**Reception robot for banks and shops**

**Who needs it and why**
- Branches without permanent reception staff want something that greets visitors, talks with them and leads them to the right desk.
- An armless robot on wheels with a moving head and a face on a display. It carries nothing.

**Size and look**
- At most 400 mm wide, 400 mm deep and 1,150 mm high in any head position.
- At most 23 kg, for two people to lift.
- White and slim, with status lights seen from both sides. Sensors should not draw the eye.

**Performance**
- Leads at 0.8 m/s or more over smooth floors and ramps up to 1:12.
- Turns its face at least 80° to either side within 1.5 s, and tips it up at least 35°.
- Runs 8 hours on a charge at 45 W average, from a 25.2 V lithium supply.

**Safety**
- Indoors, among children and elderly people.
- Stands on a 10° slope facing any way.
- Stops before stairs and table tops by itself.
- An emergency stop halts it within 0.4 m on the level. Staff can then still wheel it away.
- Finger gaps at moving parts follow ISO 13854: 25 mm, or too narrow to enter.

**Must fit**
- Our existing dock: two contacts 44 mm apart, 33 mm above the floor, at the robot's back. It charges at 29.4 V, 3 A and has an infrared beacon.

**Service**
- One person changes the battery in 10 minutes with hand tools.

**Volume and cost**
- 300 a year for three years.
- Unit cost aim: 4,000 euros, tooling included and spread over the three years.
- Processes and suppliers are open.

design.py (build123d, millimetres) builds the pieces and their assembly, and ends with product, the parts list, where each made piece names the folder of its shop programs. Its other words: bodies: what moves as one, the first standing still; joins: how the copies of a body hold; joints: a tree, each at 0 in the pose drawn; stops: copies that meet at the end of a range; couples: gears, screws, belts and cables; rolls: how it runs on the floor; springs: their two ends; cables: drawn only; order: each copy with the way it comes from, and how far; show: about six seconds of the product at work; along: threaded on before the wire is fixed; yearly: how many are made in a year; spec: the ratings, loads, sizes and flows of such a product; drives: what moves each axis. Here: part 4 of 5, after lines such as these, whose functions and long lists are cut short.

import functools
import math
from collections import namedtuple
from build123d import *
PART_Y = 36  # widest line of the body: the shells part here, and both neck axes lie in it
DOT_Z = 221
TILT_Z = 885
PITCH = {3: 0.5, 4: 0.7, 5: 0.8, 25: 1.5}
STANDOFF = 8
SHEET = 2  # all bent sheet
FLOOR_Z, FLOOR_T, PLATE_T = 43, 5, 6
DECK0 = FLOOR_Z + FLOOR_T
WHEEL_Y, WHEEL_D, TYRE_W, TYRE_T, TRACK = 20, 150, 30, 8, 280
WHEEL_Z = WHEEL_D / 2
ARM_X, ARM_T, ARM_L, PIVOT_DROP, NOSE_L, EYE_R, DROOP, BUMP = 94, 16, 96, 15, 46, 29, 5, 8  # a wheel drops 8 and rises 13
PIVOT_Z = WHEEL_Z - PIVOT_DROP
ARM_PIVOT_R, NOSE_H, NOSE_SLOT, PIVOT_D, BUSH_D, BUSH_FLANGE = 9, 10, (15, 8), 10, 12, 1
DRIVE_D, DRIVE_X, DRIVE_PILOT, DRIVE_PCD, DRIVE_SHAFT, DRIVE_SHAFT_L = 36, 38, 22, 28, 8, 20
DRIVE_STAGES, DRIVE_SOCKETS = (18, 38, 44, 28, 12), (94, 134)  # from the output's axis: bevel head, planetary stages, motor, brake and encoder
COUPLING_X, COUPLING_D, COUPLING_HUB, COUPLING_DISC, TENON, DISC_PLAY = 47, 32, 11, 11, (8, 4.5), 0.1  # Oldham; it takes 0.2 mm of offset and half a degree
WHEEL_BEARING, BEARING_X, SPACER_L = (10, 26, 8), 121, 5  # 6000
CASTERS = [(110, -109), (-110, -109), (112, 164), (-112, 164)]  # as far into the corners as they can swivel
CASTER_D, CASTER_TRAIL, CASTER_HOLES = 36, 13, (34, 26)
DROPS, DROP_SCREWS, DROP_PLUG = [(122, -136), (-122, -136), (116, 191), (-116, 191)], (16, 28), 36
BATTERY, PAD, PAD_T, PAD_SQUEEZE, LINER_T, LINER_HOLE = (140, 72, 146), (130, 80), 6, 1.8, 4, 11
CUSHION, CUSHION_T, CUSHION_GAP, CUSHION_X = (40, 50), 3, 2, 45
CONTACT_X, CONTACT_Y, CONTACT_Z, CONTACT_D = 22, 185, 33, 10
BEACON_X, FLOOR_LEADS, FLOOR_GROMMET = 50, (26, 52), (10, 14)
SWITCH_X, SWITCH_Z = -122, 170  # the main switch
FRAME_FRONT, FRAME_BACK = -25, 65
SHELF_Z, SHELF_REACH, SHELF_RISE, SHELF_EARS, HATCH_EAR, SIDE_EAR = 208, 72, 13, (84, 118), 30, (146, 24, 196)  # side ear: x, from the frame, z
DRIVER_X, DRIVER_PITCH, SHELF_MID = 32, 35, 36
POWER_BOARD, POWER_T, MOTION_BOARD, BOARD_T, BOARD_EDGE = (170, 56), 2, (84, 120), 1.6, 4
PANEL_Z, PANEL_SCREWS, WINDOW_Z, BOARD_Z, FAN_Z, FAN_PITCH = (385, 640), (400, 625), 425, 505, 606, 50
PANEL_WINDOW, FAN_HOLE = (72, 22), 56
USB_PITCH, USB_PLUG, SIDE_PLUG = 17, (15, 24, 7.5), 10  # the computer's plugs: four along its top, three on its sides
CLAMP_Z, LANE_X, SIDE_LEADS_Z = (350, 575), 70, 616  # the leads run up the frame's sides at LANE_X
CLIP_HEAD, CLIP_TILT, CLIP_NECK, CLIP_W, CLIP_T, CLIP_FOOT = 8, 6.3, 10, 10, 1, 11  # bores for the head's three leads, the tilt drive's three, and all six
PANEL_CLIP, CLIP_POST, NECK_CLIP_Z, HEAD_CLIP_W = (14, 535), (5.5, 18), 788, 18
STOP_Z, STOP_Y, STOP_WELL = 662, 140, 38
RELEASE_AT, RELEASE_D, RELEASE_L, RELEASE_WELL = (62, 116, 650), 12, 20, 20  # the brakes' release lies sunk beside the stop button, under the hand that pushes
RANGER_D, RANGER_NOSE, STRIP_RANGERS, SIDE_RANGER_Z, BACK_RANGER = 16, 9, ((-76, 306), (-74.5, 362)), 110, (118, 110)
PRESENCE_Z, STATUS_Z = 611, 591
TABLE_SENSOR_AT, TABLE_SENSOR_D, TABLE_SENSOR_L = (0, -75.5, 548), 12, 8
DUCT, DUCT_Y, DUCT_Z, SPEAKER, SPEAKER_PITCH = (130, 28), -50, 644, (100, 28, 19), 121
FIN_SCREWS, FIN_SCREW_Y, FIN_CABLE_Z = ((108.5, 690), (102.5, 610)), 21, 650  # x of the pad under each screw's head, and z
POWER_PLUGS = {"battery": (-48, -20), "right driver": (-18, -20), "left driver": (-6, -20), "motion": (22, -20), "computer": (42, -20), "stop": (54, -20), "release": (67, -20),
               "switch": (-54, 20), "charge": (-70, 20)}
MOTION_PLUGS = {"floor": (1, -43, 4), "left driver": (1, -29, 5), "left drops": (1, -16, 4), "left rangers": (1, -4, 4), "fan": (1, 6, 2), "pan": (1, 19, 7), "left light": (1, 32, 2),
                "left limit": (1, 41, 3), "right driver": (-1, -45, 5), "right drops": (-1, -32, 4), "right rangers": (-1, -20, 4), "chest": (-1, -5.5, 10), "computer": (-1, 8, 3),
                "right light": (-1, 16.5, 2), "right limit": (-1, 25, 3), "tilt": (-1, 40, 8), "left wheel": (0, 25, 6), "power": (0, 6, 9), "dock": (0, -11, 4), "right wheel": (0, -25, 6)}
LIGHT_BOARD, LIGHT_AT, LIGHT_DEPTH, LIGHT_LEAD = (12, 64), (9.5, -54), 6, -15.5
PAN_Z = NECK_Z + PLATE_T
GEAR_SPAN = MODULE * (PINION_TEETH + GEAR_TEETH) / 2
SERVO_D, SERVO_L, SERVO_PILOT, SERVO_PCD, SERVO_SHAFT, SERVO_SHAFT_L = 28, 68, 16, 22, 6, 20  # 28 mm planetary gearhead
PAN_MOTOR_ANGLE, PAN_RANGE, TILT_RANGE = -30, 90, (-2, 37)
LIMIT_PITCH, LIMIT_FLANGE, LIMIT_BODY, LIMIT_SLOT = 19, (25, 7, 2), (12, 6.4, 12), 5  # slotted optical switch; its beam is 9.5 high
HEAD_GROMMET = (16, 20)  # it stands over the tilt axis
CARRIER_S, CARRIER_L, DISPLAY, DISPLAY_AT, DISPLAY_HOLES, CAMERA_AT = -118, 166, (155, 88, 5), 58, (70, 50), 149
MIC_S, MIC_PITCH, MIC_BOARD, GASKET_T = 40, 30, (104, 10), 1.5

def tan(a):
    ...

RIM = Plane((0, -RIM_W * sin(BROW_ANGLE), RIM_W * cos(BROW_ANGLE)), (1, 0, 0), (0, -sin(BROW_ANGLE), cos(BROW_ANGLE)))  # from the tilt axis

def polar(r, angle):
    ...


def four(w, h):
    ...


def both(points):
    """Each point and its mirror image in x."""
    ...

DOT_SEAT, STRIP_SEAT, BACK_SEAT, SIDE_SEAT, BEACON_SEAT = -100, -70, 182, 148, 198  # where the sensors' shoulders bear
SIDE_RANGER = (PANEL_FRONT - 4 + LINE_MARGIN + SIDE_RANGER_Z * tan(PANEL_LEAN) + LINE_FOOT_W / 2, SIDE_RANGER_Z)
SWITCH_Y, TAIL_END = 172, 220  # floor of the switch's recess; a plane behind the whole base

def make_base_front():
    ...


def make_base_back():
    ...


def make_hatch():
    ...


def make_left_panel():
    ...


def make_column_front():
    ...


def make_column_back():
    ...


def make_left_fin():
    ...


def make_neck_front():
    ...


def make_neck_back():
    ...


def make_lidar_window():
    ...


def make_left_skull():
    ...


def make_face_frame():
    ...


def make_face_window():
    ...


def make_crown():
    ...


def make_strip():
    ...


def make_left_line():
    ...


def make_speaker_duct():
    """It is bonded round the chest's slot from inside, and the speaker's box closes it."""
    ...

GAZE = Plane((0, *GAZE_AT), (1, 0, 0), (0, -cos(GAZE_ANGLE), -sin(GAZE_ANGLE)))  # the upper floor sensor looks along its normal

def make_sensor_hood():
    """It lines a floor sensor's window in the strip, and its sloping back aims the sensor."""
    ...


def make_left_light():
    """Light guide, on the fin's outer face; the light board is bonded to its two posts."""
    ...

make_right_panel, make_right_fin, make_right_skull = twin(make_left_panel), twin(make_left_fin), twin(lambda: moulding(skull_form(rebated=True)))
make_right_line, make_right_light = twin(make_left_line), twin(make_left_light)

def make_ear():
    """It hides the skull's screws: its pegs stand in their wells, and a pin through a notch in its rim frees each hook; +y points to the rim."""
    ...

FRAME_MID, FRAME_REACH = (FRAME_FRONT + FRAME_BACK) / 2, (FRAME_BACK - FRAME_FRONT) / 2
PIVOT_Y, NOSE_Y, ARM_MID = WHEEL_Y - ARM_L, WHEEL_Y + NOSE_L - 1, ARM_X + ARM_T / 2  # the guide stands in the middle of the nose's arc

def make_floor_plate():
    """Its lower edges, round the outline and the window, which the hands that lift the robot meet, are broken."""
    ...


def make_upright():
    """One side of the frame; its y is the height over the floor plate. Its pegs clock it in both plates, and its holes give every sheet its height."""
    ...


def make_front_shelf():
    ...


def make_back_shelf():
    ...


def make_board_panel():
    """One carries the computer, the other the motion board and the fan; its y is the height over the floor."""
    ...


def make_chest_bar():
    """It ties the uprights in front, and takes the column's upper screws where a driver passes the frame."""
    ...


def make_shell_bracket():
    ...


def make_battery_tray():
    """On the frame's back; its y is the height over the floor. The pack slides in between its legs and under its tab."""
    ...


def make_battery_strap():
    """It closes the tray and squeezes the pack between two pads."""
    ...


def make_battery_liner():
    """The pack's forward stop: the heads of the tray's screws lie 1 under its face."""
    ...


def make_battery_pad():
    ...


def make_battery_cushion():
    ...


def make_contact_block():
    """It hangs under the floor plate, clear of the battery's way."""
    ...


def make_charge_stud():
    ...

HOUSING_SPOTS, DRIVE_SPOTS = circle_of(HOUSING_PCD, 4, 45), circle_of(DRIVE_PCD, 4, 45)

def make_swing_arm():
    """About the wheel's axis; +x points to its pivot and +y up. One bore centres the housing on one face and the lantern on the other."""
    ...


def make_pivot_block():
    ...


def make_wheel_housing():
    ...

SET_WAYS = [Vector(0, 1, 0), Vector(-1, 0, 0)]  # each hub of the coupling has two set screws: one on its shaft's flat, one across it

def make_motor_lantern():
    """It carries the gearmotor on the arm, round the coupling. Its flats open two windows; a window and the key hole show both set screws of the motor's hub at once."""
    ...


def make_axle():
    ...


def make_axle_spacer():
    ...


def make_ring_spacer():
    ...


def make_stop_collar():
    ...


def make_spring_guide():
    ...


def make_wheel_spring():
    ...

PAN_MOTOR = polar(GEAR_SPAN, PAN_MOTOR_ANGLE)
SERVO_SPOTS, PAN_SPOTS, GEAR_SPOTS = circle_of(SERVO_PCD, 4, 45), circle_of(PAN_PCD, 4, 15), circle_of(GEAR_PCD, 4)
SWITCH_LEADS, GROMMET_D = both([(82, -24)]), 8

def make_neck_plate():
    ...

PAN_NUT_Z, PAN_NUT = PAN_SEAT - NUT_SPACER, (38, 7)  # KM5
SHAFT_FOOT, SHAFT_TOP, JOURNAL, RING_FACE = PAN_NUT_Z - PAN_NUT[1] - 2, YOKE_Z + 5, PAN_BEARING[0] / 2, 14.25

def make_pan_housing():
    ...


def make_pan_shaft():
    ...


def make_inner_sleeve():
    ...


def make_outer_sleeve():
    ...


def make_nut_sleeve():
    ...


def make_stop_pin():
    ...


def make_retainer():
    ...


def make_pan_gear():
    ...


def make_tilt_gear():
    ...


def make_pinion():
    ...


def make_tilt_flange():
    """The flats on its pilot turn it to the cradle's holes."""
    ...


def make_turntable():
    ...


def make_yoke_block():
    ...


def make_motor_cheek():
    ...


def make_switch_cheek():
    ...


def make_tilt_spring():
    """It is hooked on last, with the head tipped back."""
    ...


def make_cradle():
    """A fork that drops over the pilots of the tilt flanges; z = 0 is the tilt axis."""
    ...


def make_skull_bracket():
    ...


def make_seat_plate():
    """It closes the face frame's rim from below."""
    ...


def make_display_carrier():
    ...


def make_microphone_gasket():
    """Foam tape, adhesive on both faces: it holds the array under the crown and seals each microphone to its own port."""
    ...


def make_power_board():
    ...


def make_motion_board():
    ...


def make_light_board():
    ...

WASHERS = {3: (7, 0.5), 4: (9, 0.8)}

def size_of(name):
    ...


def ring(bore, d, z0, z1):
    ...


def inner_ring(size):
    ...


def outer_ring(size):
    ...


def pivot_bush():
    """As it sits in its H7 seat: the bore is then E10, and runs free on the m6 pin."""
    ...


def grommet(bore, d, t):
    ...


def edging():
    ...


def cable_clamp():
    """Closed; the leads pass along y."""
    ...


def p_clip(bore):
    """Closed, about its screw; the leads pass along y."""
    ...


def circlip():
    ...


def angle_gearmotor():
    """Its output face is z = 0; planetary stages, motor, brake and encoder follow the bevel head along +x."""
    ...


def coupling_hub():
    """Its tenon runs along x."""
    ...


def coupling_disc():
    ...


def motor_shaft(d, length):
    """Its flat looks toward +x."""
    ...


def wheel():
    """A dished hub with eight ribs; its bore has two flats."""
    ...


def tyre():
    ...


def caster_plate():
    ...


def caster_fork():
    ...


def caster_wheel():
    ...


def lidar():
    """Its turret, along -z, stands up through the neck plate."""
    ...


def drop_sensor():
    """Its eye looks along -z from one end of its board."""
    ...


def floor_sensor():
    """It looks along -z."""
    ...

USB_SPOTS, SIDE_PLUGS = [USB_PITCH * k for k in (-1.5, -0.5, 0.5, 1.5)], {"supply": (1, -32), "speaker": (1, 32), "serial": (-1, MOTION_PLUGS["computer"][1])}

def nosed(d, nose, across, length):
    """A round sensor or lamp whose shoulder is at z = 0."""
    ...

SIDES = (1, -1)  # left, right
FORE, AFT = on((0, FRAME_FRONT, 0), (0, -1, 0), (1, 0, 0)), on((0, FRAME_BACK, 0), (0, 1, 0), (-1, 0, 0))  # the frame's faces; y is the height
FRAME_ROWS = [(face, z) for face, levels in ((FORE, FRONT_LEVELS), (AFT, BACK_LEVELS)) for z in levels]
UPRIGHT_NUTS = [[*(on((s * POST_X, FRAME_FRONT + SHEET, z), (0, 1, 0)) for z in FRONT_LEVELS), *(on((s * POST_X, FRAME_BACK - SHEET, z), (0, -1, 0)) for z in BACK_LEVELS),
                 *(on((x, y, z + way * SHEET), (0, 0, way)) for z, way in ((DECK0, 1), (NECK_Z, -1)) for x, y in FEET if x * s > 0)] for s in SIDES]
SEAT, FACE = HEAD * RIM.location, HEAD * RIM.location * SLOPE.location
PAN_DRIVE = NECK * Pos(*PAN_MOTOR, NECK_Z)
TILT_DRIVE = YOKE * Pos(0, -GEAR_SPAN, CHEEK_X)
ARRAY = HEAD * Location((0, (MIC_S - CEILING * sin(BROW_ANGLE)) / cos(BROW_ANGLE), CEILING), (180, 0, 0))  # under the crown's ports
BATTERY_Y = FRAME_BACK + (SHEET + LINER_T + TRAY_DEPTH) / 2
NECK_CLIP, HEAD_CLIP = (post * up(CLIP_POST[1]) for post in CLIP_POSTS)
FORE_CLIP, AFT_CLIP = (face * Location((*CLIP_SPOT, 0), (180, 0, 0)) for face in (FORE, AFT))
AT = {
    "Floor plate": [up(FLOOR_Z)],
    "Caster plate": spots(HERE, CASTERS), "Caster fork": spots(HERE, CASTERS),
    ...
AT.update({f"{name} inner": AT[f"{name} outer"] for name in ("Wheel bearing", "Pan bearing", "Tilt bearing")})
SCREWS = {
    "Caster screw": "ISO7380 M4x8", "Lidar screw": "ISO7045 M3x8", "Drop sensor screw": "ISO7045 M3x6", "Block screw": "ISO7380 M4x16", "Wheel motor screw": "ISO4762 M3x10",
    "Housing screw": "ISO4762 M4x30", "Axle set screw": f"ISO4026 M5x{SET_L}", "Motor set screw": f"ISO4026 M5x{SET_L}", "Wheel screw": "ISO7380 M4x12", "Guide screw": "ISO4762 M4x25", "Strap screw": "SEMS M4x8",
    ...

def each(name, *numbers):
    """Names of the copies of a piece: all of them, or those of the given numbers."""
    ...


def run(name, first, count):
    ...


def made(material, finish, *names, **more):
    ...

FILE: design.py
def bought(what, finish, grams, threads=(), **more):
    return {"bought": what, "finish": finish, "grams": grams, **({"threads": threads} if threads else {}), **more}


def thread(d, z0, z1, at=(0, 0), male=False, pitch=None):
    return {"male": male, "d": d, "pitch": pitch or PITCH[d], "from": [*at, z0], "to": [*at, z1]}


def fastener(name):
    kind, d, length = size_of(name)
    if kind != "SEMS":
        return {"bought": name}
    return bought(f"button head screw {name.split()[1]} with captive washer", "zinc steel", round(0.007 * d * d * (length + 8), 1), [thread(int(d), 0, WASHERS[d][1] - length, male=True)])


WHITE, BLACK, SILVER = "#f4f4f6 paint", "#101012 plastic", "#b4b7bf paint"
WHEEL_MOTOR = "brushless gear motor 24 V 36 W with right-angle bevel and planetary gearhead, 35:1, 114 rpm 2.1 N m, with encoder and spring-applied brake"
WHEEL = "drive wheel 150 x 30, polyurethane tread on a nylon hub, 10 mm bore with two flats"
NECK_MOTOR = "DC gear motor 24 V 5 W, 71:1, 68 rpm 0.5 N m, with encoder"
CASTER, STOP_BUTTON = "swivel caster 36 mm, 20 kg", "emergency stop button 16 mm, latching, two normally closed contacts, 24 V 3 A"
PIECES = {
    **made("ABS", WHITE, "Base front", "Base back", "Hatch", "Left panel", "Right panel", "Column front", "Column back", "Face frame"),
    **made("ABS", SILVER, "Left fin", "Right fin", "Left skull", "Right skull"),
    **made("ABS", BLACK, "Crown"),
    **made("PC", BLACK, "Face window", "Strip"),  # smoked
    **made("PC", BLACK, "Neck front", "Neck back"), **made("PC", BLACK, "Lidar window"),  # the window is dyed black, but clear to the lidar's infrared
    **made("PA12", "#101012 paint", "Left line", "Right line", "Speaker duct", "Sensor hood"), **made("PA12", SILVER, "Ear"), **made("PA12", "grey plastic", "Contact block"),
    **made("resin", "#4a55ff plastic", "Left light", "Right light"),  # tinted, diffusing
    **made("foam", "black foam", "Battery pad", "Battery cushion", "Microphone gasket"), **made("ABS", BLACK, "Battery liner"), **made("mild steel S235", "zinc steel", "Floor plate"),
    **made("aluminium 6061-T6", "aluminium", "Neck plate", "Motor cheek", "Switch cheek", "Yoke block", "Pan housing", "Motor lantern", "Ring spacer", "Inner sleeve", "Outer sleeve", "Nut sleeve"),
    **made("aluminium 5052-H32", "aluminium", "Upright", "Board panel", "Battery tray", "Cradle", "Skull bracket", "Display carrier"), **made("aluminium 5052-H32", WHITE, "Seat plate"),
    **made("steel DC01", "zinc steel", "Front shelf", "Back shelf", "Chest bar", "Shell bracket", "Battery strap", "Turntable", "Retainer"),
    **made("steel C45", "blackened steel", "Axle", "Pan shaft"), **made("mild steel S235", "blackened steel", "Swing arm", "Pivot block"),
    **made("free-cutting steel 11SMnPb30", "blackened steel", "Wheel housing", "Axle spacer", "Stop collar", "Spring guide", "Stop pin", "Tilt flange"),
    **made("spring steel", "steel", "Wheel spring", "Tilt spring"),
    **made("acetal (POM)", "white plastic", "Pan gear", "Tilt gear"), **made("brass C360", "brass", "Pinion"), **made("brass C360", "nickel", "Charge stud"),
    **made("FR4", "green", "Power board", "Motion board", "Light board"),
    **{name: fastener(size) for name, size in SCREWS.items()},
    **{f"{name} {part}": {"bought": size} for name, size in (("Wheel bearing", "BEARING 6000"), ("Pan bearing", "BEARING 6805")) for part in ("outer", "inner")},
    "Tilt bearing outer": bought("flanged ball bearing F688ZZ", "steel", 3), "Tilt bearing inner": bought("flanged ball bearing F688ZZ", "steel", 1.3),
    "Pivot pin": {"bought": "ISO2338 10x36"}, "Anchor pin": bought("grooved spring post 5 x 12", "steel", 1.6), "Spring stud": bought("self-clinching grooved spring post 3 x 10", "steel", 0.5), "Frame nut": {"bought": "CLINCH M4"},
    "Shaft ring": bought("retaining clip for shafts, DIN 471 8", "blackened steel", 0.2, material="spring steel", flexible=True),
    "Shim pack": bought("steel shim washers 8 x 10, in steps of 0.1", "steel", 0.2),
    "Standoff": {"bought": "STANDOFF M3x8"}, "Clinch nut": {"bought": "CLINCH M3"}, "Stud nut": {"bought": "ISO4032 M4"}, "Main switch": {"bought": "SWITCH rocker"},
    "Pivot bush": bought("flanged polymer bush 10 x 12 x 10, bore E10 when pressed in", "dark grey plastic", 0.7), "Circlip": bought("retaining clip for bores, DIN 472 26", "blackened steel", 1.5, material="spring steel", flexible=True),
    "Grommet": bought("rubber grommet 5 x 8", "black rubber", 0.4, material="rubber"), "Head grommet": bought("rubber grommet 16 x 20", "black rubber", 0.8, material="rubber"),
    "Edge grommet": bought("rubber edge grommet for 2 mm sheet", "black rubber", 1.8, material="rubber"), "Cable clamp": bought("self-adhesive flat cable clamp, 56 wide", "grey plastic", 2.5),
    "Floor grommet": bought("rubber grommet 10 x 14", "black rubber", 0.7, material="rubber"), "Side grommet": bought("rubber grommet 16 x 20", "black rubber", 0.8, material="rubber"),
    "Panel grommet": bought("rubber grommet 52 x 56", "black rubber", 2, material="rubber"),
    **{f"{name} lead clip": bought(f"cable clamp, rubber-lined P-clip {bore} mm", "zinc steel", 3) for name, bore in (("Head", CLIP_HEAD), ("Tilt", CLIP_TILT), ("Neck", CLIP_NECK))},
    "Clip post": bought("hexagon spacer M3 x 18, tapped through", "nickel", 3, [thread(3, 0, CLIP_POST[1])]),
    "Ring terminal": bought("crimp ring terminal M4", "nickel", 0.7, material="copper"),
    "Pan gear sleeve": bought("steel spacer sleeve 4.5 x 7 x 11", "zinc steel", 1.9), "Tilt gear sleeve": bought("steel spacer sleeve 3.2 x 5 x 8", "zinc steel", 0.7),
    "Wheel washer": bought("large washer 4.3 x 16 x 1.2", "zinc steel", 1.8), "Wheel": bought(WHEEL, "grey plastic", 120), "Tyre": bought(WHEEL, "black rubber", 125),
    "Locknut": bought("self-locking shaft nut KM5, M25x1.5", "blackened steel", 28, [thread(25, 0, PAN_NUT[1])]),
    "Wheel motor": bought(WHEEL_MOTOR, "steel", 820, [thread(3, 0, -7, at) for at in DRIVE_SPOTS]), "Wheel motor shaft": bought(WHEEL_MOTOR, "steel", 12),
    "Coupling hub": bought("hub for Oldham couplings of 32 mm, 8 mm bore, 7 N m", "aluminium", 24,
                           [{"male": False, "d": 5, "pitch": PITCH[5], "from": [*(way * (COUPLING_D / 2) + (0, 0, COUPLING_HUB / 2))], "to": [*(way * 3 + (0, 0, COUPLING_HUB / 2))]} for way in SET_WAYS]),
    "Coupling disc": bought("acetal disc for Oldham couplings of 32 mm, 7 N m", BLACK, 9),
    "Neck motor": bought(NECK_MOTOR, "steel", 165, [thread(3, 0, -7, at) for at in SERVO_SPOTS]), "Neck motor shaft": bought(NECK_MOTOR, "steel", 6),
    "Caster plate": bought(CASTER, "zinc steel", 36), "Caster fork": bought(CASTER, "zinc steel", 28), "Caster wheel": bought(CASTER, "grey rubber", 19),
    "Battery": bought("lithium battery pack 25.2 V 17.5 Ah, 7S7P, with protection board and thermistor", "#2850a0 plastic", 2750),
    "Wheel driver": bought("brushless motor driver module 6 to 50 V, 5 A, 10 A peak", "green", 16), "Computer": bought("Android single-board computer 12 V 10 W with heat sink, wireless, gyro and 3.3 V serial port", "green", 150),
    "Lidar": bought("lidar 5 V 1 W, 12 m", BLACK, 45), "Drop sensor": bought("infrared drop sensor 5 V", "green", 3), "Ranger": bought("ultrasonic ranger 5 V, 16 mm", BLACK, 9),
    "Floor sensor": bought("time-of-flight sensor 5 V, 8 x 8 zones over 45 degrees, 4 m", "green", 2), "Dock receiver": bought("infrared beacon receiver 5 V", BLACK, 1),
    "Table sensor": bought("time-of-flight sensor 5 V in a 12 mm barrel, 8 x 8 zones over 60 degrees, 3.5 m", BLACK, 4),
    "Presence sensor": bought("infrared presence sensor 5 V", "dark grey plastic", 3), "Status lamp": bought("indicator LED 3 mm blue, 5 V, with resistor", "#4a55ff plastic", 1),
    "Speaker": bought("speaker 4 ohm 5 W in a closed box, 100 x 28 x 19", BLACK, 55), "Fan": bought("fan 5 V 1 W, 60 x 15", BLACK, 35),
    "Display": bought("display 6.5 inch 5 V 2.5 W with adapter board", BLACK, 170, [thread(3, 0, 6, at) for at in four(*DISPLAY_HOLES)]),
    "Camera": bought("USB camera module 5 V", BLACK, 8), "Microphones": bought("USB array of four microphones 5 V", "green", 6), "Limit switch": bought("slotted optical switch 5 V with logic output, 5 mm slot", BLACK, 2),
    "Stop button": bought(STOP_BUTTON, "#d01818 plastic", 20, [thread(16, 0, -12, male=True, pitch=1)]), "Stop button nut": bought("panel nut M16x1", "nickel", 2, [thread(16, 0, 3, pitch=1)]),
    "Release switch": bought("push button switch 12 mm, momentary, normally open, 24 V 2 A", BLACK, 8, [thread(RELEASE_D, 0, -10, male=True, pitch=0.75)]),
    "Release switch nut": bought("panel nut M12x0.75", "nickel", 1, [thread(RELEASE_D, 0, 2.5, pitch=0.75)]),
}


# ================================================================ what moves, and what is joined
def where(at, point=(0, 0, 0)):
    return [round(v, 3) for v in (at * Pos(point)).position]


def hinge(name, parent, at, axis, **more):
    return {"name": name, "type": "hinge", "on": parent, "moves": name, "at": list(at), "axis": list(axis), **more}


def numbered(k, *names):
    return [f"{name}-{k}" for name in names]


HANDS = [(1, "left", 1), (2, "right", -1)]
X, Y, Z = Vector(1, 0, 0), Vector(0, 1, 0), Vector(0, 0, 1)
BODIES, JOINTS, JOINS = {"frame": ["Floor plate-1"]}, [], []
for k, hand, s in HANDS:
    pair = (2 * k - 1, 2 * k)
    BODIES[f"{hand} arm"] = [*numbered(k, "Swing arm", "Pivot pin", "Wheel motor", "Motor lantern", "Wheel housing", "Ring spacer", "Circlip"), *each("Wheel bearing outer", *pair),
                             *run("Wheel motor screw", 4 * k - 3, 4), *run("Housing screw", 4 * k - 3, 4)]
    BODIES[f"{hand} wheel"] = [*numbered(k, "Axle", "Wheel motor shaft", "Coupling disc", "Wheel", "Tyre", "Wheel washer", "Wheel screw"), *each("Coupling hub", k, k + 2),
                               *(c for name in ("Axle set screw", "Motor set screw", "Wheel bearing inner", "Axle spacer") for c in each(name, *pair))]
    JOINTS += [hinge(f"{hand} arm", "frame", (s * ARM_MID, PIVOT_Y, PIVOT_Z), X, range=[-DROOP, BUMP], lifted=True), hinge(f"{hand} wheel", f"{hand} arm", (s * TRACK / 2, WHEEL_Y, WHEEL_Z), X)]
    JOINS += [[f"Pivot pin-{k}", f"Swing arm-{k}", "press"], *([f"Pivot bush-{n}", f"Pivot block-{n}", "press"] for n in pair),
              [f"Tilt bearing outer-{k}", ("Motor cheek-1", "Switch cheek-1")[k - 1], "press"]]
    side = hand.capitalize()
    JOINS += [[a, b, "glue"] for a, b in ((f"{side} line-1", f"{side} panel-1"), (f"Ranger-{3 + k}", f"{side} panel-1"), (f"Ranger-{5 + k}", "Base back-1"), (f"{side} fin-1", "Column front-1"),
              (f"{side} light-1", f"{side} fin-1"), (f"Light board-{k}", f"{side} light-1"), (f"Dock receiver-{k}", "Base back-1"))]
    JOINS += [[f"Ear-{k}", f"{side} skull-1", "snap"]]
for k, (x, y) in enumerate(CASTERS, 1):
    BODIES[f"caster {k} fork"], BODIES[f"caster {k} wheel"] = [f"Caster fork-{k}"], [f"Caster wheel-{k}"]
    JOINTS += [hinge(f"caster {k} fork", "frame", (x, y, FLOOR_Z - 5), Z), hinge(f"caster {k} wheel", f"caster {k} fork", (x, y + CASTER_TRAIL, CASTER_D / 2), X)]
BODIES["pan"] = [*numbered(1, "Pan shaft", "Inner sleeve", "Nut sleeve", "Locknut", "Pan gear", "Turntable", "Yoke block", "Motor cheek", "Switch cheek", "Anchor pin", "Neck front", "Neck back"),
                 *(c for name in ("Pan bearing inner", "Yoke screw", "Cheek screw", "Tilt bearing outer", "Tilt motor screw", "Tilt spring", "Pan gear sleeve") for c in each(name)), "Neck motor-2", "Stop pin-3", "Stop pin screw-3",
                 *each("Limit switch", 3, 4), *run("Switch screw", 5, 4), *each("Clinch nut", 15, 16), *each("Boss screw", 7, 8), *each("Cover screw", 7, 8),
                 "Neck lead clip-1", "Clip post-1", *each("Clip screw", 3, 5)]
BODIES["tilt"] = [*(c for name in ("Cradle", "Tilt flange", "Tilt bearing inner", "Shaft ring", "Shim pack", "Flag screw", "Spring stud", "Tilt gear", "Tilt gear sleeve", "Gear screw", "Flange screw", "Skull bracket", "Seat plate", "Seat screw", "Display carrier", "Carrier screw",
                                   "Head grommet", "Display", "Camera", "Microphones", "Microphone gasket", "Face frame", "Face window", "Crown", "Left skull", "Right skull", "Ear") for c in each(name)),
                  *run("Clinch nut", 17, 13), *run("Standoff", 17, 2), *run("Board screw", 17, 2), *run("Cover screw", 9, 4), *run("Boss screw", 9, 4),
                  "Head lead clip-2", "Clip post-2", *each("Clip screw", 4, 6)]
BODIES["pan pinion"], BODIES["tilt pinion"] = (numbered(k, "Neck motor shaft", "Pinion", "Pinion set screw") for k in (1, 2))
JOINTS += [hinge("pan", "frame", (0, PART_Y, PAN_Z), Z, range=[-PAN_RANGE, PAN_RANGE]), hinge("tilt", "pan", (0, PART_Y, TILT_Z), -X, range=list(TILT_RANGE)),
           hinge("pan pinion", "frame", where(PAN_DRIVE), Z), hinge("tilt pinion", "pan", where(TILT_DRIVE), -X)]
# sheet, then the first number and the count of its standoffs and of its clinch nuts
PRESSED = {"Front shelf-1": (1, 4, 1, 0), "Back shelf-1": (5, 4, 1, 4), "Board panel-1": (9, 4, 1, 0), "Board panel-2": (13, 4, 5, 6), "Shell bracket-2": (1, 0, 11, 2), "Battery tray-1": (1, 0, 13, 2),
           "Turntable-1": (1, 0, 15, 2), "Cradle-1": (1, 0, 17, 5), "Skull bracket-1": (1, 0, 22, 4), "Display carrier-1": (17, 2, 1, 0), "Seat plate-1": (1, 0, 26, 4)}
PRESSED = {sheet: [f"Standoff-{a + k}" for k in range(m)] + [f"Clinch nut-{b + k}" for k in range(n)] for sheet, (a, m, b, n) in PRESSED.items()}
for sheet, copy in (("Cradle-1", "Spring stud-1"), ("Board panel-1", "Clinch nut-30"), ("Board panel-2", "Clinch nut-31")):
    PRESSED[sheet].append(copy)
NUTS_A_SIDE = len(UPRIGHT_NUTS[0])
PRESSED |= {"Upright-1": run("Frame nut", 1, NUTS_A_SIDE), "Upright-2": run("Frame nut", 1 + NUTS_A_SIDE, NUTS_A_SIDE)}
PRESSED["Battery tray-1"] += each("Frame nut")[-2:]
JOINS += [[copy, sheet, "press"] for sheet, copies in PRESSED.items() for copy in copies]
JOINS += [["Anchor pin-1", "Motor cheek-1", "press"], *([c, "Tilt gear-1", "press"] for c in each("Tilt gear sleeve")), ["Main switch-1", "Base back-1", "snap"],
          *([c, f"Upright-{1 + k // len(CLAMP_Z)}", "glue"] for k, c in enumerate(each("Cable clamp"))), ["Face window-1", "Face frame-1", "glue"], ["Crown-1", "Face frame-1", "glue"],
          ["Battery pad-1", "Battery liner-1", "glue"], ["Battery pad-2", "Battery strap-1", "glue"], *([c, "Floor plate-1", "glue"] for c in each("Battery cushion", 1, 2)),
          *([c, "Battery tray-1", "glue"] for c in ("Battery liner-1", *each("Battery cushion", 3, 4, 5))), *(["Microphone gasket-1", c, "glue"] for c in ("Crown-1", "Microphones-1")),
          *([*numbered(k, "Floor sensor", "Sensor hood"), "glue"] for k in (1, 2)),
          *([c, "Column front-1", "glue"] for c in ("Strip-1", *each("Sensor hood"), "Table sensor-1", "Speaker duct-1", "Presence sensor-1", "Status lamp-1", *run("Ranger", 1, 3)))]


# ================================================================ order of assembly
def put(copies, way=None, travel=40, **more):
    step = {"put": [copies] if isinstance(copies, str) else copies, **more}
    return {**step, "from": [round(v, 4) + 0 for v in way], "travel": travel} if way else step


def aside(name, *steps):
    return {"group": name, "steps": list(steps)}


def axis_of(copy):
    name, _, k = copy.rpartition("-")
    return Plane(AT[name][int(k) - 1]).z_dir


def along_axes(copies, travel=40):
    """Screws, nuts and standoffs, each from the side that its axis points to."""
    ways = {}
    for copy in copies:
        ways.setdefault(tuple(round(v, 4) for v in axis_of(copy)), []).append(copy)
    return [put(group, Vector(way), travel) for way, group in ways.items()]


def fitted(sheet):
    """A sheet with its standoffs and clinch nuts pressed in."""
    studs = [c for c in PRESSED[sheet] if c.startswith("Standoff")]
    return aside(sheet.lower(), put(sheet), *([put(studs, axis_of(studs[0]), 12)] if studs else []), *along_axes([c for c in PRESSED[sheet] if c not in studs], 6))


def clipped(name, base, clip, k):
    """A P-clip is closed round its leads at their marks, and screwed to its base."""
    return aside(name, put(base), put(clip, axis_of(clip), 15), *along_axes([f"Clip screw-{k}"], 15))


def frame_screws(face):
    return put([f"Frame screw-{2 * k + n}" for k, row in enumerate(FRAME_ROWS) if row[0] is face for n in (1, 2)], Plane(face).z_dir, 15)


def wheel_drive(k, hand, s):
    """All four set screws are tightened before the coupling's halves meet, and the braked shaft need not turn for any; the free axle is turned to find the disc's slot."""
    out, (a, b) = X * s, (2 * k - 1, 2 * k)
    return [
        aside(f"{hand} hub", put(f"Wheel housing-{k}"), put(numbered(a, "Wheel bearing outer", "Wheel bearing inner"), out), put([f"Ring spacer-{k}", f"Axle spacer-{a}"], out),
              put(numbered(b, "Wheel bearing outer", "Wheel bearing inner"), out), put(f"Circlip-{k}", out), put(f"Axle-{k}", -out, 70),
              put(f"Coupling hub-{k + 2}", -out), *along_axes(each("Axle set screw", a, b), 15)),
        aside(f"{hand} motor", put(f"Motor lantern-{k}"), put(numbered(k, "Wheel motor", "Wheel motor shaft"), -out), put(run("Wheel motor screw", 4 * k - 3, 4), out, 70),
              put(f"Coupling hub-{k}", out, 60), *along_axes(each("Motor set screw", a, b), 20), put(f"Coupling disc-{k}", out, 50)),
        *(aside(f"block {n}", put(f"Pivot block-{n}"), put(f"Pivot bush-{n}", -axis_of(f"Pivot bush-{n}"), 15)) for n in (a, b)),
        aside(f"{hand} drive", put(f"Swing arm-{k}"), put(f"Pivot pin-{k}", out), put(f"@{hand} motor", -out),
              put(f"@{hand} hub", out, 60), put(run("Housing screw", 4 * k - 3, 4), out, 60), put(f"@block {a}", out, 60), put(f"@block {b}", -out, 20),
              put(f"Axle spacer-{b}", out), put(numbered(k, "Wheel", "Tyre"), out, 50), put(f"Wheel washer-{k}", out), put(f"Wheel screw-{k}", out)),
        put(f"Stop collar-{k}", Z, 100), put(f"@{hand} drive", Z, 160), put(f"Wheel spring-{k}", Z, 100), put(f"Spring guide-{k}", Z, 120)]


def side_covers(k, hand, s):
    side, out = hand.capitalize(), X * s
    return [aside(f"{hand} panel", put(f"{side} panel-1"), put(f"{side} line-1", out), put(f"Ranger-{3 + k}", -out)), put(f"@{hand} panel", out, 80),
            put(each("Lug screw", 4 + k, 6 + k), -Z)]


def fin_group(k, hand, s):
    side, inward = hand.capitalize(), -axis_of(f"Light board-{k}")
    return aside(f"{hand} fin", put(f"{side} fin-1"), put(f"{side} light-1", inward), put(f"Light board-{k}", inward))


OVER = RIM.z_dir
ORDER = [
    put("Floor plate-1"), *(put(numbered(k, "Caster plate", "Caster fork", "Caster wheel"), -Z) for k in range(1, 5)), put(each("Caster screw"), -Z, 50),
    put([*each("Drop sensor"), *each("Floor grommet")], Z), put(each("Drop sensor screw"), Z),
    *(step for hand in HANDS for step in wheel_drive(*hand)), put([*each("Block screw"), *each("Guide screw")], -Z, 80),
    aside("contacts", put("Contact block-1"), put(each("Charge stud"), Y), put(each("Stud nut", 1, 2), -Y), put(each("Ring terminal"), -Y), put(each("Stud nut", 3, 4), -Y)), put("@contacts", -Z, 60), put(each("Contact screw"), -Z, 70),
    *map(fitted, PRESSED), put("@upright-1", Z, 120), put("@upright-2", Z, 120), put(run("Upright screw", 1, 4), -Z, 70),
    clipped("front panel", "@board panel-1", "Head lead clip-1", 1), clipped("back panel", "@board panel-2", "Tilt lead clip-1", 2),
    put("@front shelf-1", -Y, 120), put(["Shell bracket-1", "Chest bar-1"], -Y, 130), put("@front panel", -Y, 130), frame_screws(FORE), put("Panel grommet-1", -Y, 15),
    put("@battery tray-1", Y, 130), put("@back shelf-1", Y, 130), put("@shell bracket-2", Y, 130), put("@back panel", Y, 130), frame_screws(AFT), put(["Edge grommet-1", "Battery liner-1"], Y, 100),
    put("Battery pad-1", Y, 100), *along_axes(each("Battery cushion"), 10),
    put(each("Cable clamp", 1, 2), X), put([*each("Cable clamp", 3, 4), "Side grommet-1"], -X),
    put([*each("Wheel driver"), "Power board-1"], Z, 30), put("Computer-1", -Y, 130), put(["Motion board-1", "Fan-1"], Y, 130), *along_axes([*run("Board screw", 1, 16), *each("Fan screw")], 25),
    aside("pan stage", put("Pan housing-1"), put(numbered(1, "Pan bearing outer", "Pan bearing inner"), Z, 50), put(["Inner sleeve-1", "Outer sleeve-1"], Z),
          put(numbered(2, "Pan bearing outer", "Pan bearing inner"), Z), put("Neck plate-1", Z), put("Retainer-1", Z), put(each("Retainer screw"), Z),
          put("Pan shaft-1", Z, 70), put("Nut sleeve-1", -Z), put("Locknut-1", -Z), put(each("Stop pin", 1, 2), Z), put(each("Stop pin screw", 1, 2), -Z, 70),
          put(each("Grommet"), Z), put(each("Limit switch", 1, 2), Z), put(run("Switch screw", 1, 4), Z), put(numbered(1, "Neck motor", "Neck motor shaft"), -Z, 70), put(each("Pan motor screw"), Z),
          put("Pinion-1", Z), *along_axes(["Pinion set screw-1"], 8), put("Lidar-1", -Z, 70), put(each("Lidar screw"), -Z, 70)),
    put("@pan stage", Z, 90), put(run("Upright screw", 5, 4), Z, 50), put("Lidar window-1", Z, 90), put(each("Window screw"), Z), put("Pan gear-1", Z), put(each("Pan gear sleeve"), Z),
    aside("table", put("@turntable-1"), put("Stop pin-3", -Z), put("Stop pin screw-3", Z)), put("@table", Z), put("Yoke block-1", Z), put(each("Yoke screw"), Z),
    aside("motor side", put("Motor cheek-1"), put(numbered(1, "Tilt bearing outer", "Tilt bearing inner"), X), put("Anchor pin-1", X), put(numbered(2, "Neck motor", "Neck motor shaft"), -X, 70),
          put(each("Tilt motor screw"), X), put("Pinion-2", X), *along_axes(["Pinion set screw-2"], 30)),
    aside("switch side", put("Switch cheek-1"), put(numbered(2, "Tilt bearing outer", "Tilt bearing inner"), -X), put(each("Limit switch", 3, 4), X), put(run("Switch screw", 5, 4), X)),
    put("@motor side", X, 140), clipped("neck clip", "Clip post-1", "Neck lead clip-1", 3), put("@neck clip", -X), put("Clip screw-5", X, 15),
    put("@switch side", -X, 80), *along_axes(each("Cheek screw"), 15), put("Tilt flange-1", X, 60), put("Shaft ring-1", -X, 10),
    aside("right journal", put("Tilt flange-2"), put("Shim pack-1", X, 15)), put("@right journal", -X, 60),
    put("@cradle-1", OVER, 70), aside("gear", put("Tilt gear-1"), put(each("Tilt gear sleeve"), X, 15)), put("@gear", X), put(each("Gear screw"), X),
    put([*each("Flange screw"), "Flag screw-1"], -X), put("Tilt spring-1", Y),
    put("Neck front-1", -Y, 130), put(each("Boss screw", 7, 8), Y, 15), put("Neck back-1", Y, 130), put(each("Cover screw", 7, 8), Y),
    put("@skull bracket-1", OVER), put("@seat plate-1", OVER), put(each("Seat screw"), OVER), put("Head grommet-1", OVER, 15),
    aside("screen", put("@display carrier-1"), put(["Display-1", "Camera-1"], axis_of("Display-1")), *along_axes([*run("Carrier screw", 5, 4), *each("Board screw", 17, 18)], 15)),
    put("@screen", OVER), put(run("Carrier screw", 1, 4), OVER, 15), clipped("head clip", "Clip post-2", "Head lead clip-2", 4), put("@head clip", -X, 70), *along_axes(["Clip screw-6"], 15),
    put("Face frame-1", OVER, 110), put(each("Boss screw", 11, 12), -OVER, 15), put("Face window-1", OVER, 80),
    aside("crown", put("Crown-1"), put("Microphone gasket-1", -Z), put("Microphones-1", -Z)), put("@crown", OVER, 80),
    put("Left skull-1", X, 130), put("Right skull-1", -X, 130), *along_axes(run("Cover screw", 9, 4)), put("Ear-1", X), put("Ear-2", -X), put(each("Boss screw", 9, 10), -OVER, 45),
    *(step for hand in HANDS for step in side_covers(*hand)),
    put("Base front-1", -Y, 200), put(each("Lug screw", 1, 2), -Z), put(each("Boss screw", 1, 2), Y, 15),
    *(fin_group(*hand) for hand in HANDS),
    aside("chest", put("Column front-1"), put("Strip-1", -Y), put([*run("Ranger", 1, 3), "Presence sensor-1", "Status lamp-1", "Table sensor-1", *each("Sensor hood"), "Speaker duct-1"], Y),
          put(each("Floor sensor"), -GAZE.z_dir), put("Speaker-1", Y), put(each("Speaker screw"), Y), put("@left fin", X), put("@right fin", -X), *along_axes(each("Fin screw"), 15)),
    put("@chest", -Y, 220), put(run("Boss screw", 3, 4), Y, 15),
    aside("tail", put("Base back-1"), put([*each("Ranger", 6, 7), *each("Dock receiver")], -Y), put("Main switch-1", Y)), put("@tail", Y, 170),
    put(each("Lug screw", 3, 4), -Z), put(each("Cover screw", 1, 2), Y),
    aside("back", put("Column back-1"), put(["Stop button-1", "Release switch-1"], Y, 50), put(["Stop button nut-1", "Release switch nut-1"], -Y)),
    put("@back", Y, 170), put(run("Cover screw", 3, 4), Y, 70),
    aside("strap", put("Battery strap-1"), put("Battery pad-2", -Y)), put("Battery-1", Y, 130), put("@strap", Y, 60), put(each("Strap screw"), Y, 50), put("Hatch-1", Y, 60), put(each("Hatch screw"), Y, 50),
]


# Each lead ends in a keyed plug or a terminal, or is soldered to its light board; the small plugs and the blade terminals are left out
def cable(d, *route, finish="black rubber"):
    """A lead along its corners, each rounded to over three diameters; a name in the route is the body that carries the corners after it."""
    owner, corners = "frame", []
    for item in route:
        owner, corners = (item, corners) if isinstance(item, str) else (owner, [*corners, (owner, Vector(item))])
    ways = [(b - a).normalized() for (_, a), (_, b) in zip(corners, corners[1:])]
    points = [(*corners[0], ways[0])]
    for (owner, p), a, b in zip(corners[1:], ways, ways[1:]):
        back = 3.2 * d * tan(a.get_angle(b) / 2)
        points += [(owner, p - a * back, a), (owner, p + b * back, b)]
    points.append((*corners[-1], ways[-1]))
    return {"d": d, "finish": finish, "through": [[owner, [round(v, 2) for v in p], [round(v, 3) + 0 for v in way]] for owner, p, way in points]}


def from_power(plug, level, shift=0):
    """Up from a plug of the power board."""
    x, y = POWER_PLUGS[plug]
    return [(x + shift, FRAME_BACK + SHELF_MID + y, z) for z in (SHELF_Z + STANDOFF + POWER_T + 1, level)]


BEHIND, BEFORE = FRAME_BACK + STANDOFF + BOARD_T + 2.4, FRAME_FRONT - STANDOFF - BOARD_T - USB_PLUG[2] / 2  # where leads leave the motion board and the computer


def from_motion(plug, lane, to_z, shift=0):
    """From a plug of the motion board round the upright, then up or down the frame's side."""
    side, z = MOTION_PLUGS[plug][0], BOARD_Z + MOTION_PLUGS[plug][1] + shift
    return [(side * (MOTION_BOARD[0] / 2 - 4), BEHIND, z), (side * LANE_X, BEHIND, z), (side * LANE_X, lane, z), (side * LANE_X, lane, to_z)]


def from_foot(plug, y, shift=0):
    """From a plug on the motion board's lower edge through the panel's window into the frame."""
    x = MOTION_PLUGS[plug][1] + shift
    return [(x, BEHIND, BOARD_Z - MOTION_BOARD[1] / 2 + 4), (x, BEHIND, WINDOW_Z), (x, y, WINDOW_Z)]


def from_usb(k):
    """Up from a plug of the computer to the height of the panel's grommet."""
    return [(USB_SPOTS[k], BEFORE, z) for z in (BOARD_Z + MOTION_BOARD[1] / 2 + USB_PLUG[1], FAN_Z)]


def from_side(plug, x):
    side, z = SIDE_PLUGS[plug]
    return [(side * u, BEFORE, BOARD_Z + z) for u in (MOTION_BOARD[0] / 2 + SIDE_PLUG, x)]


def through_clip(clip, bore, d, angle, *levels):
    """Along a P-clip, against its lining at that angle."""
    u, v = polar((bore - d) / 2, angle)
    return [where(clip, (CLIP_FOOT + u, level, bore / 2 + CLIP_T + v)) for level in levels]


def through_neck(clip, bore, d, angle, neck_angle, top):
    """Down through a panel's clip, round a loop and up the pan shaft's bore to the neck's clip: the lead twists over 280 mm."""
    down, (u, v) = through_clip(clip, bore, d, angle, -15, 35), polar((CLIP_NECK - d) / 2, neck_angle)
    return [*down, *((u, PART_Y + v, z) for z in (down[1][2], SHAFT_FOOT - 40)), "pan", *((u, PART_Y + v, z) for z in (NECK_CLIP_Z - CLIP_W / 2, top))]


def head_lead(d, k, angle, neck_angle, x, rise, *end):
    """From the computer behind the tilt motor and over the tilt axis to the head's clip; its bow has 7 mm to spare, and more as the head looks up."""
    return cable(d, *from_usb(k), (PANEL_CLIP[0] + 4 * (k - 2), -8, FAN_Z), *through_neck(FORE_CLIP, CLIP_HEAD, d, angle, neck_angle, 799), (x, PART_Y + 18, 820), (x, PART_Y + 18, 842),
                 (x, PART_Y + 22, TILT_Z - 17), "tilt", where(SEAT, (x - 4, 0, -14)), *through_clip(HEAD_CLIP, CLIP_HEAD, d, angle, -8, rise), *end)


def tilt_lead(d, shift, y, z, angle, neck_angle, top, *end):
    """From the motion board through the right upright's grommet."""
    return cable(d, *from_motion("tilt", FRAME_MID + y, SIDE_LEADS_Z + z, shift), (-30, FRAME_MID + y, SIDE_LEADS_Z + z), *through_neck(AFT_CLIP, CLIP_TILT, d, angle, neck_angle, top), *end)


def to_switch(s):
    """One of the two leads from the power board to the main switch."""
    z = SWITCH_Z + 3.5 * s
    return cable(3, *from_power("switch", 244 + 2 * s, 2 * s), (2 * s - 92, 56, 244 + 2 * s), (2 * s - 92, 56, z + 14), (SWITCH_X, 112, z), (SWITCH_X, SWITCH_TAB, z), finish=RED)


RED = "red rubber"
DRIVER_Y, DRIVER_TOP = FRAME_FRONT - SHELF_MID, SHELF_Z + STANDOFF + 10
SWITCH_TAB, BATTERY_PLUG = SWITCH_Y - 17, (POWER_PLUGS["battery"][0], BATTERY_Y + BATTERY[1] / 2 + 5)

# Rails
#   battery   25.2 V, 12 A peak   pack and 15 A fuse; the dock charges it at 29.4 V, 3 A through the studs, a 4 A fuse and a diode, which leaves the studs dead
#   switched  25.2 V, 1.5 A       3 A fuse and main switch; it feeds both converters and the stop button
#   safe      25.2 V, 0.3 A       behind the stop button's first contact; it feeds the coils of relays K1 and K2 and, with K2's, the wheels' brakes. Without it the relays open and the brakes close
#   hand      25.2 V, 0.3 A       from the 3 A fuse through the stop button's second contact and the release switch, which is closed only while it is held; a stop closes the brakes even then
#   drive     25.2 V, 10 A peak   K1 and K2 of the power board in series; it feeds the wheel drivers and, through a 2 A fuse, the neck's two bridges.
#                                 K1 closes first and fills the drivers through 47 ohm, then K2; the controller tries each alone at every start, and so finds a welded contact
#   12 V      2 A                 step-down converter of the power board; it feeds the computer, and stays on in a stop
#   5 V       1 A                 converter of the motion board; it feeds the controller, all four encoders, drop sensors, limit switches, lights and fan, and stays on in a stop
#   sensors   5 V, 0.5 A          from 5 V through transistor Q6, with which the controller restarts the rangers and the time-of-flight sensors
#   USB 5 V   1.2 A               from the computer to lidar, display, camera and microphones
# Users
#   wheel motors, 4.5 A peak      a driver module each (5 A, 10 A peak), which reads the Hall sensors; plugs "left driver", "right driver"
#   wheel encoders, A and B       inputs of the motion board; plugs "left wheel", "right wheel"
#   wheel brakes, 0.12 A          the same plugs; opened by transistor Q5 of the motion board, or, to wheel the robot by hand, by the hand rail, which works with the main switch off;
#                                 the controller reads that rail ahead of its diode, and does not drive while it is live
#   relay coils                   transistors Q3 and Q5 of the motion board; plug "power", which also tells the controller the dock's voltage and the stop button's state
#   pan and tilt motors, 0.6 A    bridges U2 and U3 of the motion board, which counts their encoders, measures their currents and backs off from what it meets; plugs "pan", "tilt"
#   limit switches                inputs of the motion board; plugs "left limit", "right limit", "tilt"
#   rangers, floor, table sensors six I2C branches of multiplexer U5, each with its own 2k2 pull-ups, under 1.3 m long and open one at a time: "left rangers", "right rangers",
#                                 "floor" for the lower floor sensor, and in plug "chest" the front rangers, the upper floor sensor and the table sensor
#   computer's serial port        level shifters U6 and U7 of the motion board, whose far sides run on 3.3 V from U8; plug "computer"
#   presence sensor, lamp         an input and an output of the motion board; plug "chest"
#   drop sensors, dock receivers  inputs of the motion board; plugs "left drops", "right drops", "dock"
#   fan, light boards             transistors Q1 and Q2 of the motion board; plugs "fan", "left light", "right light"
#   speaker                       amplifier of the computer
# On each board, sockets that take the same plug have the same voltages on the same pins.
# The controller speeds up and slows down at 0.6 m/s2. It runs over 0.2 m/s, from which the drop sensors alone stop it, only while both floor sensors see floor
# for the 0.8 m that it needs to stop, and the table sensor sees nothing as near as that. It backs only onto the dock, at 0.1 m/s.
CABLES = [
    cable(5, (*BATTERY_PLUG, DECK0 + CUSHION_GAP + BATTERY[2] - 12), (*BATTERY_PLUG, 249), *from_power("battery", 249)[::-1], finish=RED),
    *map(to_switch, SIDES),
    cable(4, *from_power("stop", 240), (30, 76, 262), (30, 50, 300), (30, 44, 650), (0, 60, 650), (0, 78, 650), (0, 92, STOP_Z), (0, STOP_Y - 32, STOP_Z)),
    cable(3, *from_power("release", 244), (35, 76, 266), (35, 50, 304), (35, 50, RELEASE_AT[2]), (35, 76, RELEASE_AT[2]), (RELEASE_AT[0], 82, RELEASE_AT[2]), Vector(RELEASE_AT) - (0, RELEASE_L, 0)),
    cable(4, *from_power("computer", 236), (26, 40, 250), (32, -10, 300), (32, BEFORE, 310), (68, BEFORE, 345), *from_side("supply", 68)[::-1], finish=RED),
    cable(5.5, *from_foot("power", 0)[:1], (MOTION_PLUGS["power"][1], BEHIND, 300), *from_power("motion", 260)[::-1], finish=RED),
    cable(3, *from_motion("computer", 0, 0)[:1], (-LANE_X - 5, BEHIND, BOARD_Z + MOTION_PLUGS["computer"][1]), *from_side("serial", LANE_X + 5)[::-1]),
    cable(2.5, *from_motion("fan", 0, 0)[:1], (56, 77, BOARD_Z + MOTION_PLUGS["fan"][1]), (56, 86, 530), (56, 86, 575), (48, 74.5, FAN_Z), (30, 74.5, FAN_Z)),
    cable(2.5, *from_side("speaker", 64), (64, BEFORE, 580), (40, BEFORE, 600), (40, BEFORE, DUCT_Z - SPEAKER[1] / 2)),
    cable(3.5, *from_usb(0), (-8, -10, FAN_Z), (0, -10, 680), where(AT["Lidar"][0], (0, 11, 35)), where(AT["Lidar"][0], (0, 11, 17))),
    cable(4, *from_motion("pan", 11, 672), (PAN_MOTOR[0] + SERVO_D / 2 - 0.5, 11, 672)),
    # the chest's sensors
    cable(3, *from_motion("chest", 2, 380, -4.5), (-LANE_X, -40, 380), (0, -44, 380), (0, STRIP_RANGERS[1][0] + 26, STRIP_RANGERS[1][1] + 4), where(AT["Ranger"][2], (0, 0, -14))),
    *(cable(3, (0, a[0] + 14, a[1] - 4), (0, -42, a[1] - 4), (0, -42, b[1] + 4), (0, b[0] + 14, b[1] + 4)) for a, b in (STRIP_RANGERS[::-1], (STRIP_RANGERS[0], (DOT_SEAT, DOT_Z)))),
    *(cable(2.5, *from_motion(plug, -2, z, shift), (s * LANE_X, -36, z), (s * 46, -56, z + 4), where(sensor, (0, 0, 20)), where(sensor, (0, 0, 6)))
      for plug, s, shift, z, sensor in zip(("chest", "floor"), (-1, 1), (-1.5, 0), (476, 431), AT["Floor sensor"])),
    cable(2.5, *from_motion("chest", -10, TABLE_SENSOR_AT[2], 7), *((x, y, TABLE_SENSOR_AT[2]) for x, y in ((-LANE_X, -34), (-30, -54), (0, -54), (0, TABLE_SENSOR_AT[1] + TABLE_SENSOR_L)))),
    *(cable(d, *from_motion("chest", lane, z, shift), (-LANE_X, -34, z), (-24, -52, z), (0, -52, z), (0, STRIP_SEAT + back, z))
      for d, lane, shift, back, z in ((3, 2, 4.5, 8, PRESENCE_Z), (1.4, -3, 2.2, 6, STATUS_Z + 1), (1.4, -6, 0.6, 6, STATUS_Z - 1))),
    # tilt motor and its two limit switches
    tilt_lead(3.5, 4, 4, 0, 90, 108, 805, (-12, 66, 803), (-39, 66, 797), (-39, PART_Y, 795), (-39, PART_Y, TILT_Z - GEAR_SPAN - SERVO_D / 2 + 0.5)),
    *(tilt_lead(2.5, 2 * s - 3, 2 * s - 2, 3 * s, 270 + 43 * s, 180 - 20 * s, 802, (-12, PART_Y + y, 813), (-12, PART_Y + y, 846), where(switch, (0, 0, -10)), where(switch))
      for s, y, switch in zip(SIDES, (25, 20), AT["Limit switch"][2:])),
    head_lead(4, 1, 150, 258, 0, 22, where(FACE, (-4.5, DISPLAY_AT + 18, -14)), where(FACE, (-4.5, DISPLAY_AT + 18, 1))),
    head_lead(3.5, 2, 22, 333, 4, 12, where(FACE, (0, 112, -14)), where(FACE, (0, 126, 6)), where(FACE, (0, CAMERA_AT - 12, 7))),
    head_lead(3.5, 3, 278, 40, 8, 13, where(SEAT, (MIC_PITCH, 16, 46)), where(ARRAY, (MIC_PITCH, 0, 22)), where(ARRAY, (MIC_PITCH, 0, GASKET_T + 5))),
]
for k, hand, s in HANDS:
    fin, terminal, (down_x, down_y) = AT["Light board"][k - 1], AT["Ring terminal"][k - 1], both([FLOOR_LEADS])[k - 1]
    (front_x, front_y, _), (back_x, back_y, _) = (where(AT["Drop sensor"][n], (-DROP_PLUG, 0, 0)) for n in (k - 1, k + 1))
    lead_x, lead_y = SWITCH_LEADS[k - 1]
    # into the motor's sockets, which lie near the arm's pivot and hardly move
    power, signal = ([(s * 60, WHEEL_Y - u, 125), f"{hand} arm", (s * 60, WHEEL_Y - u, WHEEL_Z), (s * (DRIVE_X + 2), WHEEL_Y - u, WHEEL_Z)] for u in DRIVE_SOCKETS)
    CABLES += [
        cable(4.5, *from_power(f"{hand} driver", 254), (s * 12, 0, 268), (s * 38, DRIVER_Y - 11, 254), (s * 38, DRIVER_Y - 11, DRIVER_TOP), finish=RED),
        cable(5, (s * 28, DRIVER_Y + 11, DRIVER_TOP), (s * 28, DRIVER_Y + 11, 246), (s * 14, -10, 246), (s * 14, -10, 160), *power),
        cable(3.5, *from_foot(f"{hand} wheel", 20), (s * 20, 20, 210), *signal),
        cable(3, *from_motion(f"{hand} driver", 34, 310), (s * 80, 10, 285), (s * 76, -40, 272), (s * 25, DRIVER_Y - 11, 268), (s * 25, DRIVER_Y - 11, DRIVER_TOP)),
        cable(3, *from_power("charge", 236, 2 * s), (-34, 76 + 2 * s, 236 - 1.5 * s), (down_x - 2, down_y, 236 - 1.5 * s), (down_x - 2, down_y, 30), (s * 52, 120, CONTACT_Z), where(terminal, (0, 30, 2.1)),
              where(terminal, (0, 15, 2.1)), finish=RED if s < 0 else "black rubber"),
        cable(2, *from_foot("dock", 44, 2 * s), (s * 10, 44, 200), (down_x + 2, down_y, 150), (down_x + 2, down_y, 26), (s * 58, 130, 26), (s * BEACON_X, 152, CONTACT_Z), (s * BEACON_X, BEACON_SEAT - 5, CONTACT_Z)),
        cable(2.5, *from_motion(f"{hand} drops", 23, 165, 2), (s * 84, -10, 150), (front_x, front_y + 30, 130), (front_x, front_y, 72), (front_x, front_y, DECK0 + 8)),
        cable(2.5, *from_motion(f"{hand} drops", 28, 160, -2), (s * 84, 60, 150), (s * 104, 130, 150), (s * 104, back_y - 20, 82), (back_x, back_y, 70), (back_x, back_y, DECK0 + 8)),
        cable(2.5, *from_motion(f"{hand} rangers", 14, 180, 2), (s * 106, -10, 175), (s * 106, SIDE_RANGER[0], 175), (s * 106, *SIDE_RANGER), (s * (SIDE_SEAT - 14), *SIDE_RANGER)),
        cable(2.5, *from_motion(f"{hand} rangers", 18, 140, -2), (s * 84, 70, 130), (s * BACK_RANGER[0], 120, BACK_RANGER[1]), (s * BACK_RANGER[0], BACK_SEAT - 14, BACK_RANGER[1])),
        cable(2, *from_motion(f"{hand} light", 13.5 + 6.5 * s, FIN_CABLE_Z), (s * 90, PART_Y, FIN_CABLE_Z), (s * 116, PART_Y, FIN_CABLE_Z), where(fin, (s * 9, LIGHT_LEAD, -1.3)), where(fin, (0, LIGHT_LEAD, -1))),
        cable(2.5, *from_motion(f"{hand} limit", 18.5 + 7.5 * s, 680), (lead_x, PART_Y + lead_y, 710), (lead_x, PART_Y + lead_y, PAN_Z + 10),
              where(AT["Limit switch"][k - 1], (4.5, -s * LIMIT_BODY[1] / 2, 10)))]

if __name__ == "__main__":
    assembly = Compound(children=[
        *[at * make_floor_plate() for at in AT["Floor plate"]],  # Floor plate
        *[at * make_swing_arm() for at in AT["Swing arm"]],  # Swing arm
        *[at * make_pivot_block() for at in AT["Pivot block"]],  # Pivot block
        *[at * make_wheel_housing() for at in AT["Wheel housing"]],  # Wheel housing
        *[at * make_motor_lantern() for at in AT["Motor lantern"]],  # Motor lantern
        *[at * make_ring_spacer() for at in AT["Ring spacer"]],  # Ring spacer
        *[at * make_axle() for at in AT["Axle"]],  # Axle
        *[at * make_axle_spacer() for at in AT["Axle spacer"]],  # Axle spacer
        *[at * make_stop_collar() for at in AT["Stop collar"]],  # Stop collar
        *[at * make_spring_guide() for at in AT["Spring guide"]],  # Spring guide
        *[at * make_wheel_spring() for at in AT["Wheel spring"]],  # Wheel spring
        *[at * make_battery_pad() for at in AT["Battery pad"]],  # Battery pad
        *[at * make_battery_liner() for at in AT["Battery liner"]],  # Battery liner
        *[at * make_battery_cushion() for at in AT["Battery cushion"]],  # Battery cushion
        *[at * make_battery_tray() for at in AT["Battery tray"]],  # Battery tray
        *[at * make_battery_strap() for at in AT["Battery strap"]],  # Battery strap
        *[at * make_contact_block() for at in AT["Contact block"]],  # Contact block
        *[at * make_charge_stud() for at in AT["Charge stud"]],  # Charge stud
        *[at * make_upright() for at in AT["Upright"]],  # Upright
        *[at * make_front_shelf() for at in AT["Front shelf"]],  # Front shelf
        *[at * make_back_shelf() for at in AT["Back shelf"]],  # Back shelf
        *[at * make_board_panel() for at in AT["Board panel"]],  # Board panel
        *[at * make_shell_bracket() for at in AT["Shell bracket"]],  # Shell bracket
        *[at * make_chest_bar() for at in AT["Chest bar"]],  # Chest bar
        *[at * make_power_board() for at in AT["Power board"]],  # Power board
        *[at * make_motion_board() for at in AT["Motion board"]],  # Motion board
        *[at * make_neck_plate() for at in AT["Neck plate"]],  # Neck plate
        *[at * make_pan_housing() for at in AT["Pan housing"]],  # Pan housing
        *[at * make_retainer() for at in AT["Retainer"]],  # Retainer
        *[at * make_inner_sleeve() for at in AT["Inner sleeve"]],  # Inner sleeve
        *[at * make_outer_sleeve() for at in AT["Outer sleeve"]],  # Outer sleeve
        *[at * make_nut_sleeve() for at in AT["Nut sleeve"]],  # Nut sleeve
        *[at * make_pan_shaft() for at in AT["Pan shaft"]],  # Pan shaft
        *[at * make_pan_gear() for at in AT["Pan gear"]],  # Pan gear
        *[at * make_pinion() for at in AT["Pinion"]],  # Pinion
        *[at * make_stop_pin() for at in AT["Stop pin"]],  # Stop pin
        *[at * make_turntable() for at in AT["Turntable"]],  # Turntable
        *[at * make_yoke_block() for at in AT["Yoke block"]],  # Yoke block
        *[at * make_motor_cheek() for at in AT["Motor cheek"]],  # Motor cheek
        *[at * make_switch_cheek() for at in AT["Switch cheek"]],  # Switch cheek
        *[at * make_tilt_spring() for at in AT["Tilt spring"]],  # Tilt spring
        *[at * make_tilt_flange() for at in AT["Tilt flange"]],  # Tilt flange
        *[at * make_cradle() for at in AT["Cradle"]],  # Cradle
        *[at * make_tilt_gear() for at in AT["Tilt gear"]],  # Tilt gear
        *[at * make_skull_bracket() for at in AT["Skull bracket"]],  # Skull bracket
        *[at * make_seat_plate() for at in AT["Seat plate"]],  # Seat plate
        *[at * make_display_carrier() for at in AT["Display carrier"]],  # Display carrier
        *[at * make_face_frame() for at in AT["Face frame"]],  # Face frame
        *[at * make_face_window() for at in AT["Face window"]],  # Face window
        *[at * make_crown() for at in AT["Crown"]],  # Crown
        *[at * make_microphone_gasket() for at in AT["Microphone gasket"]],  # Microphone gasket
        *[at * make_left_skull() for at in AT["Left skull"]],  # Left skull
        *[at * make_right_skull() for at in AT["Right skull"]],  # Right skull
        *[at * make_ear() for at in AT["Ear"]],  # Ear
        *[at * make_neck_front() for at in AT["Neck front"]],  # Neck front
        *[at * make_neck_back() for at in AT["Neck back"]],  # Neck back
        *[at * make_lidar_window() for at in AT["Lidar window"]],  # Lidar window
        *[at * make_base_front() for at in AT["Base front"]],  # Base front
        *[at * make_base_back() for at in AT["Base back"]],  # Base back
        *[at * make_hatch() for at in AT["Hatch"]],  # Hatch
        *[at * make_left_panel() for at in AT["Left panel"]],  # Left panel
        *[at * make_right_panel() for at in AT["Right panel"]],  # Right panel
        *[at * make_left_line() for at in AT["Left line"]],  # Left line
        *[at * make_right_line() for at in AT["Right line"]],  # Right line
        *[at * make_column_front() for at in AT["Column front"]],  # Column front
        *[at * make_column_back() for at in AT["Column back"]],  # Column back
        *[at * make_strip() for at in AT["Strip"]],  # Strip
        *[at * make_sensor_hood() for at in AT["Sensor hood"]],  # Sensor hood
        *[at * make_speaker_duct() for at in AT["Speaker duct"]],  # Speaker duct
        *[at * make_left_fin() for at in AT["Left fin"]],  # Left fin
        *[at * make_right_fin() for at in AT["Right fin"]],  # Right fin
        *[at * make_left_light() for at in AT["Left light"]],  # Left light
        *[at * make_right_light() for at in AT["Right light"]],  # Right light
        *[at * make_light_board() for at in AT["Light board"]],  # Light board
        *[at * wheel() for at in AT["Wheel"]],  # Wheel
        *[at * tyre() for at in AT["Tyre"]],  # Tyre
        *[at * caster_plate() for at in AT["Caster plate"]],  # Caster plate
        *[at * caster_fork() for at in AT["Caster fork"]],  # Caster fork
        *[at * caster_wheel() for at in AT["Caster wheel"]],  # Caster wheel
        *[at * lidar() for at in AT["Lidar"]],  # Lidar
        *[at * drop_sensor() for at in AT["Drop sensor"]],  # Drop sensor
        *[at * floor_sensor() for at in AT["Floor sensor"]],  # Floor sensor
        *[at * nosed(5, 8.4, 7, 5) for at in AT["Dock receiver"]],  # Dock receiver
        *[at * ring(0, PIVOT_D, 0, 36) for at in AT["Pivot pin"]],  # Pivot pin
        *[at * pivot_bush() for at in AT["Pivot bush"]],  # Pivot bush
        *[at * angle_gearmotor() for at in AT["Wheel motor"]],  # Wheel motor
        *[at * motor_shaft(DRIVE_SHAFT, DRIVE_SHAFT_L) for at in AT["Wheel motor shaft"]],  # Wheel motor shaft
        *[at * coupling_hub() for at in AT["Coupling hub"]],  # Coupling hub
        *[at * coupling_disc() for at in AT["Coupling disc"]],  # Coupling disc
        *[at * outer_ring(WHEEL_BEARING) for at in AT["Wheel bearing outer"]],  # Wheel bearing outer
        *[at * inner_ring(WHEEL_BEARING) for at in AT["Wheel bearing inner"]],  # Wheel bearing inner
        *[at * circlip() for at in AT["Circlip"]],  # Circlip
        *[at * grommet(5, GROMMET_D, PLATE_T) for at in AT["Grommet"]],  # Grommet
        *[at * grommet(*HEAD_GROMMET, SHEET) for at in AT["Head grommet"]],  # Head grommet
        *[at * grommet(*HEAD_GROMMET, SHEET) for at in AT["Side grommet"]],  # Side grommet
        *[at * grommet(*FLOOR_GROMMET, FLOOR_T) for at in AT["Floor grommet"]],  # Floor grommet
        *[at * grommet(FAN_HOLE - 4, FAN_HOLE, SHEET) for at in AT["Panel grommet"]],  # Panel grommet
        *[at * edging() for at in AT["Edge grommet"]],  # Edge grommet
        *[at * cable_clamp() for at in AT["Cable clamp"]],  # Cable clamp
        *[at * p_clip(CLIP_HEAD) for at in AT["Head lead clip"]],  # Head lead clip
